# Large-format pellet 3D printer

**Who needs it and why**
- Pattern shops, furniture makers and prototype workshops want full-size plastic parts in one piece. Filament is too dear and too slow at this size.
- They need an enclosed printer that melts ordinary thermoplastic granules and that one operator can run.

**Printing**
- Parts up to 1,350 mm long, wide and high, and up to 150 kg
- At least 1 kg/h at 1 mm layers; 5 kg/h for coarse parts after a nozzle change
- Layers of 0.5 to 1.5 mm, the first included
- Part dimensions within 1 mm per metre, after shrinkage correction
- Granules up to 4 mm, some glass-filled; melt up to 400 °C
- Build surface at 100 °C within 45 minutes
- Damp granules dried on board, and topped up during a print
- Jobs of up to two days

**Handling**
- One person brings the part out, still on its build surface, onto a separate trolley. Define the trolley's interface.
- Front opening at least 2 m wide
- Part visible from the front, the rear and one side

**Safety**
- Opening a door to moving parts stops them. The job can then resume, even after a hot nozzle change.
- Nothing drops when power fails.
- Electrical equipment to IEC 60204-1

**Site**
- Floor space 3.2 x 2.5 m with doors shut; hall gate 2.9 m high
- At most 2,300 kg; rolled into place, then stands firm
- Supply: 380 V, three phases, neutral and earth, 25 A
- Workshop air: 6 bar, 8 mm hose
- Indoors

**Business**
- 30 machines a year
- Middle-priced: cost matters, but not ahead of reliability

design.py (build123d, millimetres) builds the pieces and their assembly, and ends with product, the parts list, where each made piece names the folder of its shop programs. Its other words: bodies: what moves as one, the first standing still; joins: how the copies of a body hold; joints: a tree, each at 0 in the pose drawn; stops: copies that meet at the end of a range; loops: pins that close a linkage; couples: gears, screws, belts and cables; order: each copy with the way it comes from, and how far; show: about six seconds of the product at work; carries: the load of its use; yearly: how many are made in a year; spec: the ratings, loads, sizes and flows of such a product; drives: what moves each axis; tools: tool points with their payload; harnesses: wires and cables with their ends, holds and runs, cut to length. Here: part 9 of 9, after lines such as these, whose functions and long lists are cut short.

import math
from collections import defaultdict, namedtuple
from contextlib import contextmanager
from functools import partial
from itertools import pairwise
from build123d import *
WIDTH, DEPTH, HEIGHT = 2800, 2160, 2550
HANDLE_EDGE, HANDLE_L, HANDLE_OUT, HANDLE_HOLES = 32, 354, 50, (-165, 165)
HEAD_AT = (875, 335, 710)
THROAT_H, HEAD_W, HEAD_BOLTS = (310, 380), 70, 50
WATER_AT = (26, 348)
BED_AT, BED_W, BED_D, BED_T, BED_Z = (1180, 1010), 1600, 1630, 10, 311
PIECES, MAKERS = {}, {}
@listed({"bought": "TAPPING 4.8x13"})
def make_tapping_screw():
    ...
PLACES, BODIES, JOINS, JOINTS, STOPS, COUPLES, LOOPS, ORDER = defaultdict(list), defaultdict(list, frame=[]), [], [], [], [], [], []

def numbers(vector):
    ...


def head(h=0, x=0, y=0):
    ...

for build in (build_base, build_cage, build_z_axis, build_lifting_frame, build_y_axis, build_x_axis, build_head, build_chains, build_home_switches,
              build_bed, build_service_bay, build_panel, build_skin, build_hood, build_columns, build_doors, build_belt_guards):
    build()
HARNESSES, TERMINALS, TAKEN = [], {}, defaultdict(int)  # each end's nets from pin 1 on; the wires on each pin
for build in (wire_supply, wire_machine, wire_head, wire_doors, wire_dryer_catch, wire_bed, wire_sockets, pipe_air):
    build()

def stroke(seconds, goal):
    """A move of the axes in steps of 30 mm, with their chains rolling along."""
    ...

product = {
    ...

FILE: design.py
    "pieces": PIECES,
    "bodies": BODIES,
    "joins": JOINS,
    "joints": JOINTS,
    "stops": STOPS,
    "loops": LOOPS,
    "couples": COUPLES,
    "drives": [
        {"joint": "x axis", "by": ["Stepper case-2", "Stepper shaft-2"], "rated": 180, "peak": 235, "speed": 150},  # 3.5 and 4.5 N m on a radius of 19.1
        {"joint": "y axis", "by": ["Stepper case-1", "Stepper shaft-1"], "rated": 180, "peak": 235, "speed": 150},
        {"joint": "z axis", "by": ["Z motor case-1", "Z motor shaft-1"], "rated": 3200, "peak": 4800, "speed": 25, "brake": True},  # 3 and 4.5 N m on a lead of 5, at 85%
        {"joint": "z axis", "by": ["Z motor case-2", "Z motor shaft-2"], "rated": 3200, "peak": 4800, "speed": 25, "brake": True},
        {"joint": "extruder", "by": ["Servo case-1", "Servo shaft-1"], "rated": 40, "peak": 70, "speed": 360},  # the drive limits the torque to the reducer's
    ],
    "tools": [{"on": "Nozzle-1", "at": list(HEAD_AT), "payload_kg": 0.3}, {"on": "Bed plate-1", "at": [*BED_AT, BED_Z], "payload_kg": 200}],
    "carries": [{"on": ["Bed plate-1"], "newtons": 2000}],
    # Supply: 3 x 380 V + N + PE, 22 A, by a 5 x 6 cable straight to isolator Q1 and terminals X0, then contactors K1 and K3 in series, and breakers F1.
    #   The stop button or the loop HOT makes safety relay K2 drop both; it resets only if their mirror contacts (CHECK) show that both have opened.
    #   An open door only pauses: A1 (SHUT) halts the job, and 0.3 s later K2 takes the torque off T1 to T5 (STO1, STO2) and sets the Z brakes.
    #   Heaters, dryer and encoders stay on, so the nozzle can be changed hot; with the doors shut, the start button lets the job go on.
    # 380 V: inner mat 9 A and outer mat 12 A, by 30 mA residual-current breakers, relays V1 and V2, a 5 x 4 cable and the bed's docking connector.
    # 220 V: dryer 9 A by V3, 4 x 2.5; band heaters 2.2 A each by V4 to V6, 9 x 0.75 through the chains to the head's heater plug; servo drive T5 4 A; motor supply G1 4 A.
    #   Ahead of K1, so that the throat stays cooled after a stop: cooler 0.5 A, control supply G2, and controllers P1 to P6, which read the thermocouples and switch V1 to V6.
    #   K2's loop HOT runs through their over-temperature contacts, limiter B1 with the bands' own thermocouples, the cooler's flow switch, and A1's contact that ends a job.
    # 48 V, 16 A from G1: stepper drives T1 to T4, each with a motor and an encoder cable: X and Y through the chains, both Z under the deck.
    # 24 V, 5 A from G2 by the fused terminals X2: screen, bay fans, B1, K2 with stop button, start button and door contacts;
    #   logic controller A1 with level sensor and air valve; motion board with four home switches, bed probe, part fans and the drives' step lines.
    #   The Z brakes are fed through a safe contact of K2 and the brake relays of T3 and T4: a stop, an alarm or a dead drive sets both.
    #   A1 sets and reads P1 to P6 by RS-485, and frees the screw only when all three zones are at heat.
    # The rear service door's contact goes to the dryer blower's enable input. Level sensor, bed probe, part fans and the barrel's thermocouples pass the head's signal plug.
    # Earths: deck, column, service doors, bed plate and carrier, heaters and servo.
    "harnesses": HARNESSES,
    "order": ORDER,
    "show": [
        {"move": {"front left door": 120, "front right door": 150}, "seconds": 0.8},
        {"move": {"front fold": 170, "front left door": 170}, "seconds": 0.6},
        *stroke(0.8, {"z axis": -390, "x axis": -390}),
        *stroke(1.4, {"x axis": 900, "extruder": 720}),
        *stroke(1.1, {"y axis": 1050, "extruder": 1440}),
        *stroke(1.1, {"x axis": 0, "y axis": 0, "extruder": 2160}),
        *stroke(1, {"z axis": 510}),
    ],
    "spec": {
        "size": [WIDTH + 2 * HANDLE_OUT, DEPTH + 2 * HANDLE_OUT, HEIGHT],
        "grams": 2000000,
        "volts": 380,
        "watts": 14200,
        "hot": {f"Band heater-{k}": 450 for k in (1, 2, 3)} | {"Inner heating mat-1": 120, "Outer heating mat-1": 120},
        "mates": [["Z motor plate-1", "NEMA 34 mount"], ["X motor plate-1", "NEMA 34 mount"], ["Z bearing plate-1", "FK 15 mount"], ["Z shelf-1", "nut housing 20"],
                  ["Thrust housing-1", "planetary square 60 mount"], ["Z rail-1", "rail 20"], ["X rail-1", "rail 15"], ["Post-1", "slot B8"], ["Lift side beam-1", "slot B10"]],
        "work": [{"drive": f"{axis} axis", "by": "motor", "out": f"{axis} axis", "travel": 1500, "newtons": load, "rated": rated}
                 for axis, load, rated in (("x", 60, 180), ("y", 100, 180), ("z", 1700, 6400))],
        "flows": [{"of": "water", "bar": 1, "in": numbers(head(WATER_AT[1] + 18, HEAD_W / 2 + 12, WATER_AT[0])), "out": numbers(head(WATER_AT[1] + 18, -HEAD_W / 2 - 12, WATER_AT[0])), "bore": 5}],
        "loads": [{"in": "Barrel-1", "bar": 100}, {"joint": "extruder", "newton_metres": 40}],
    },
}
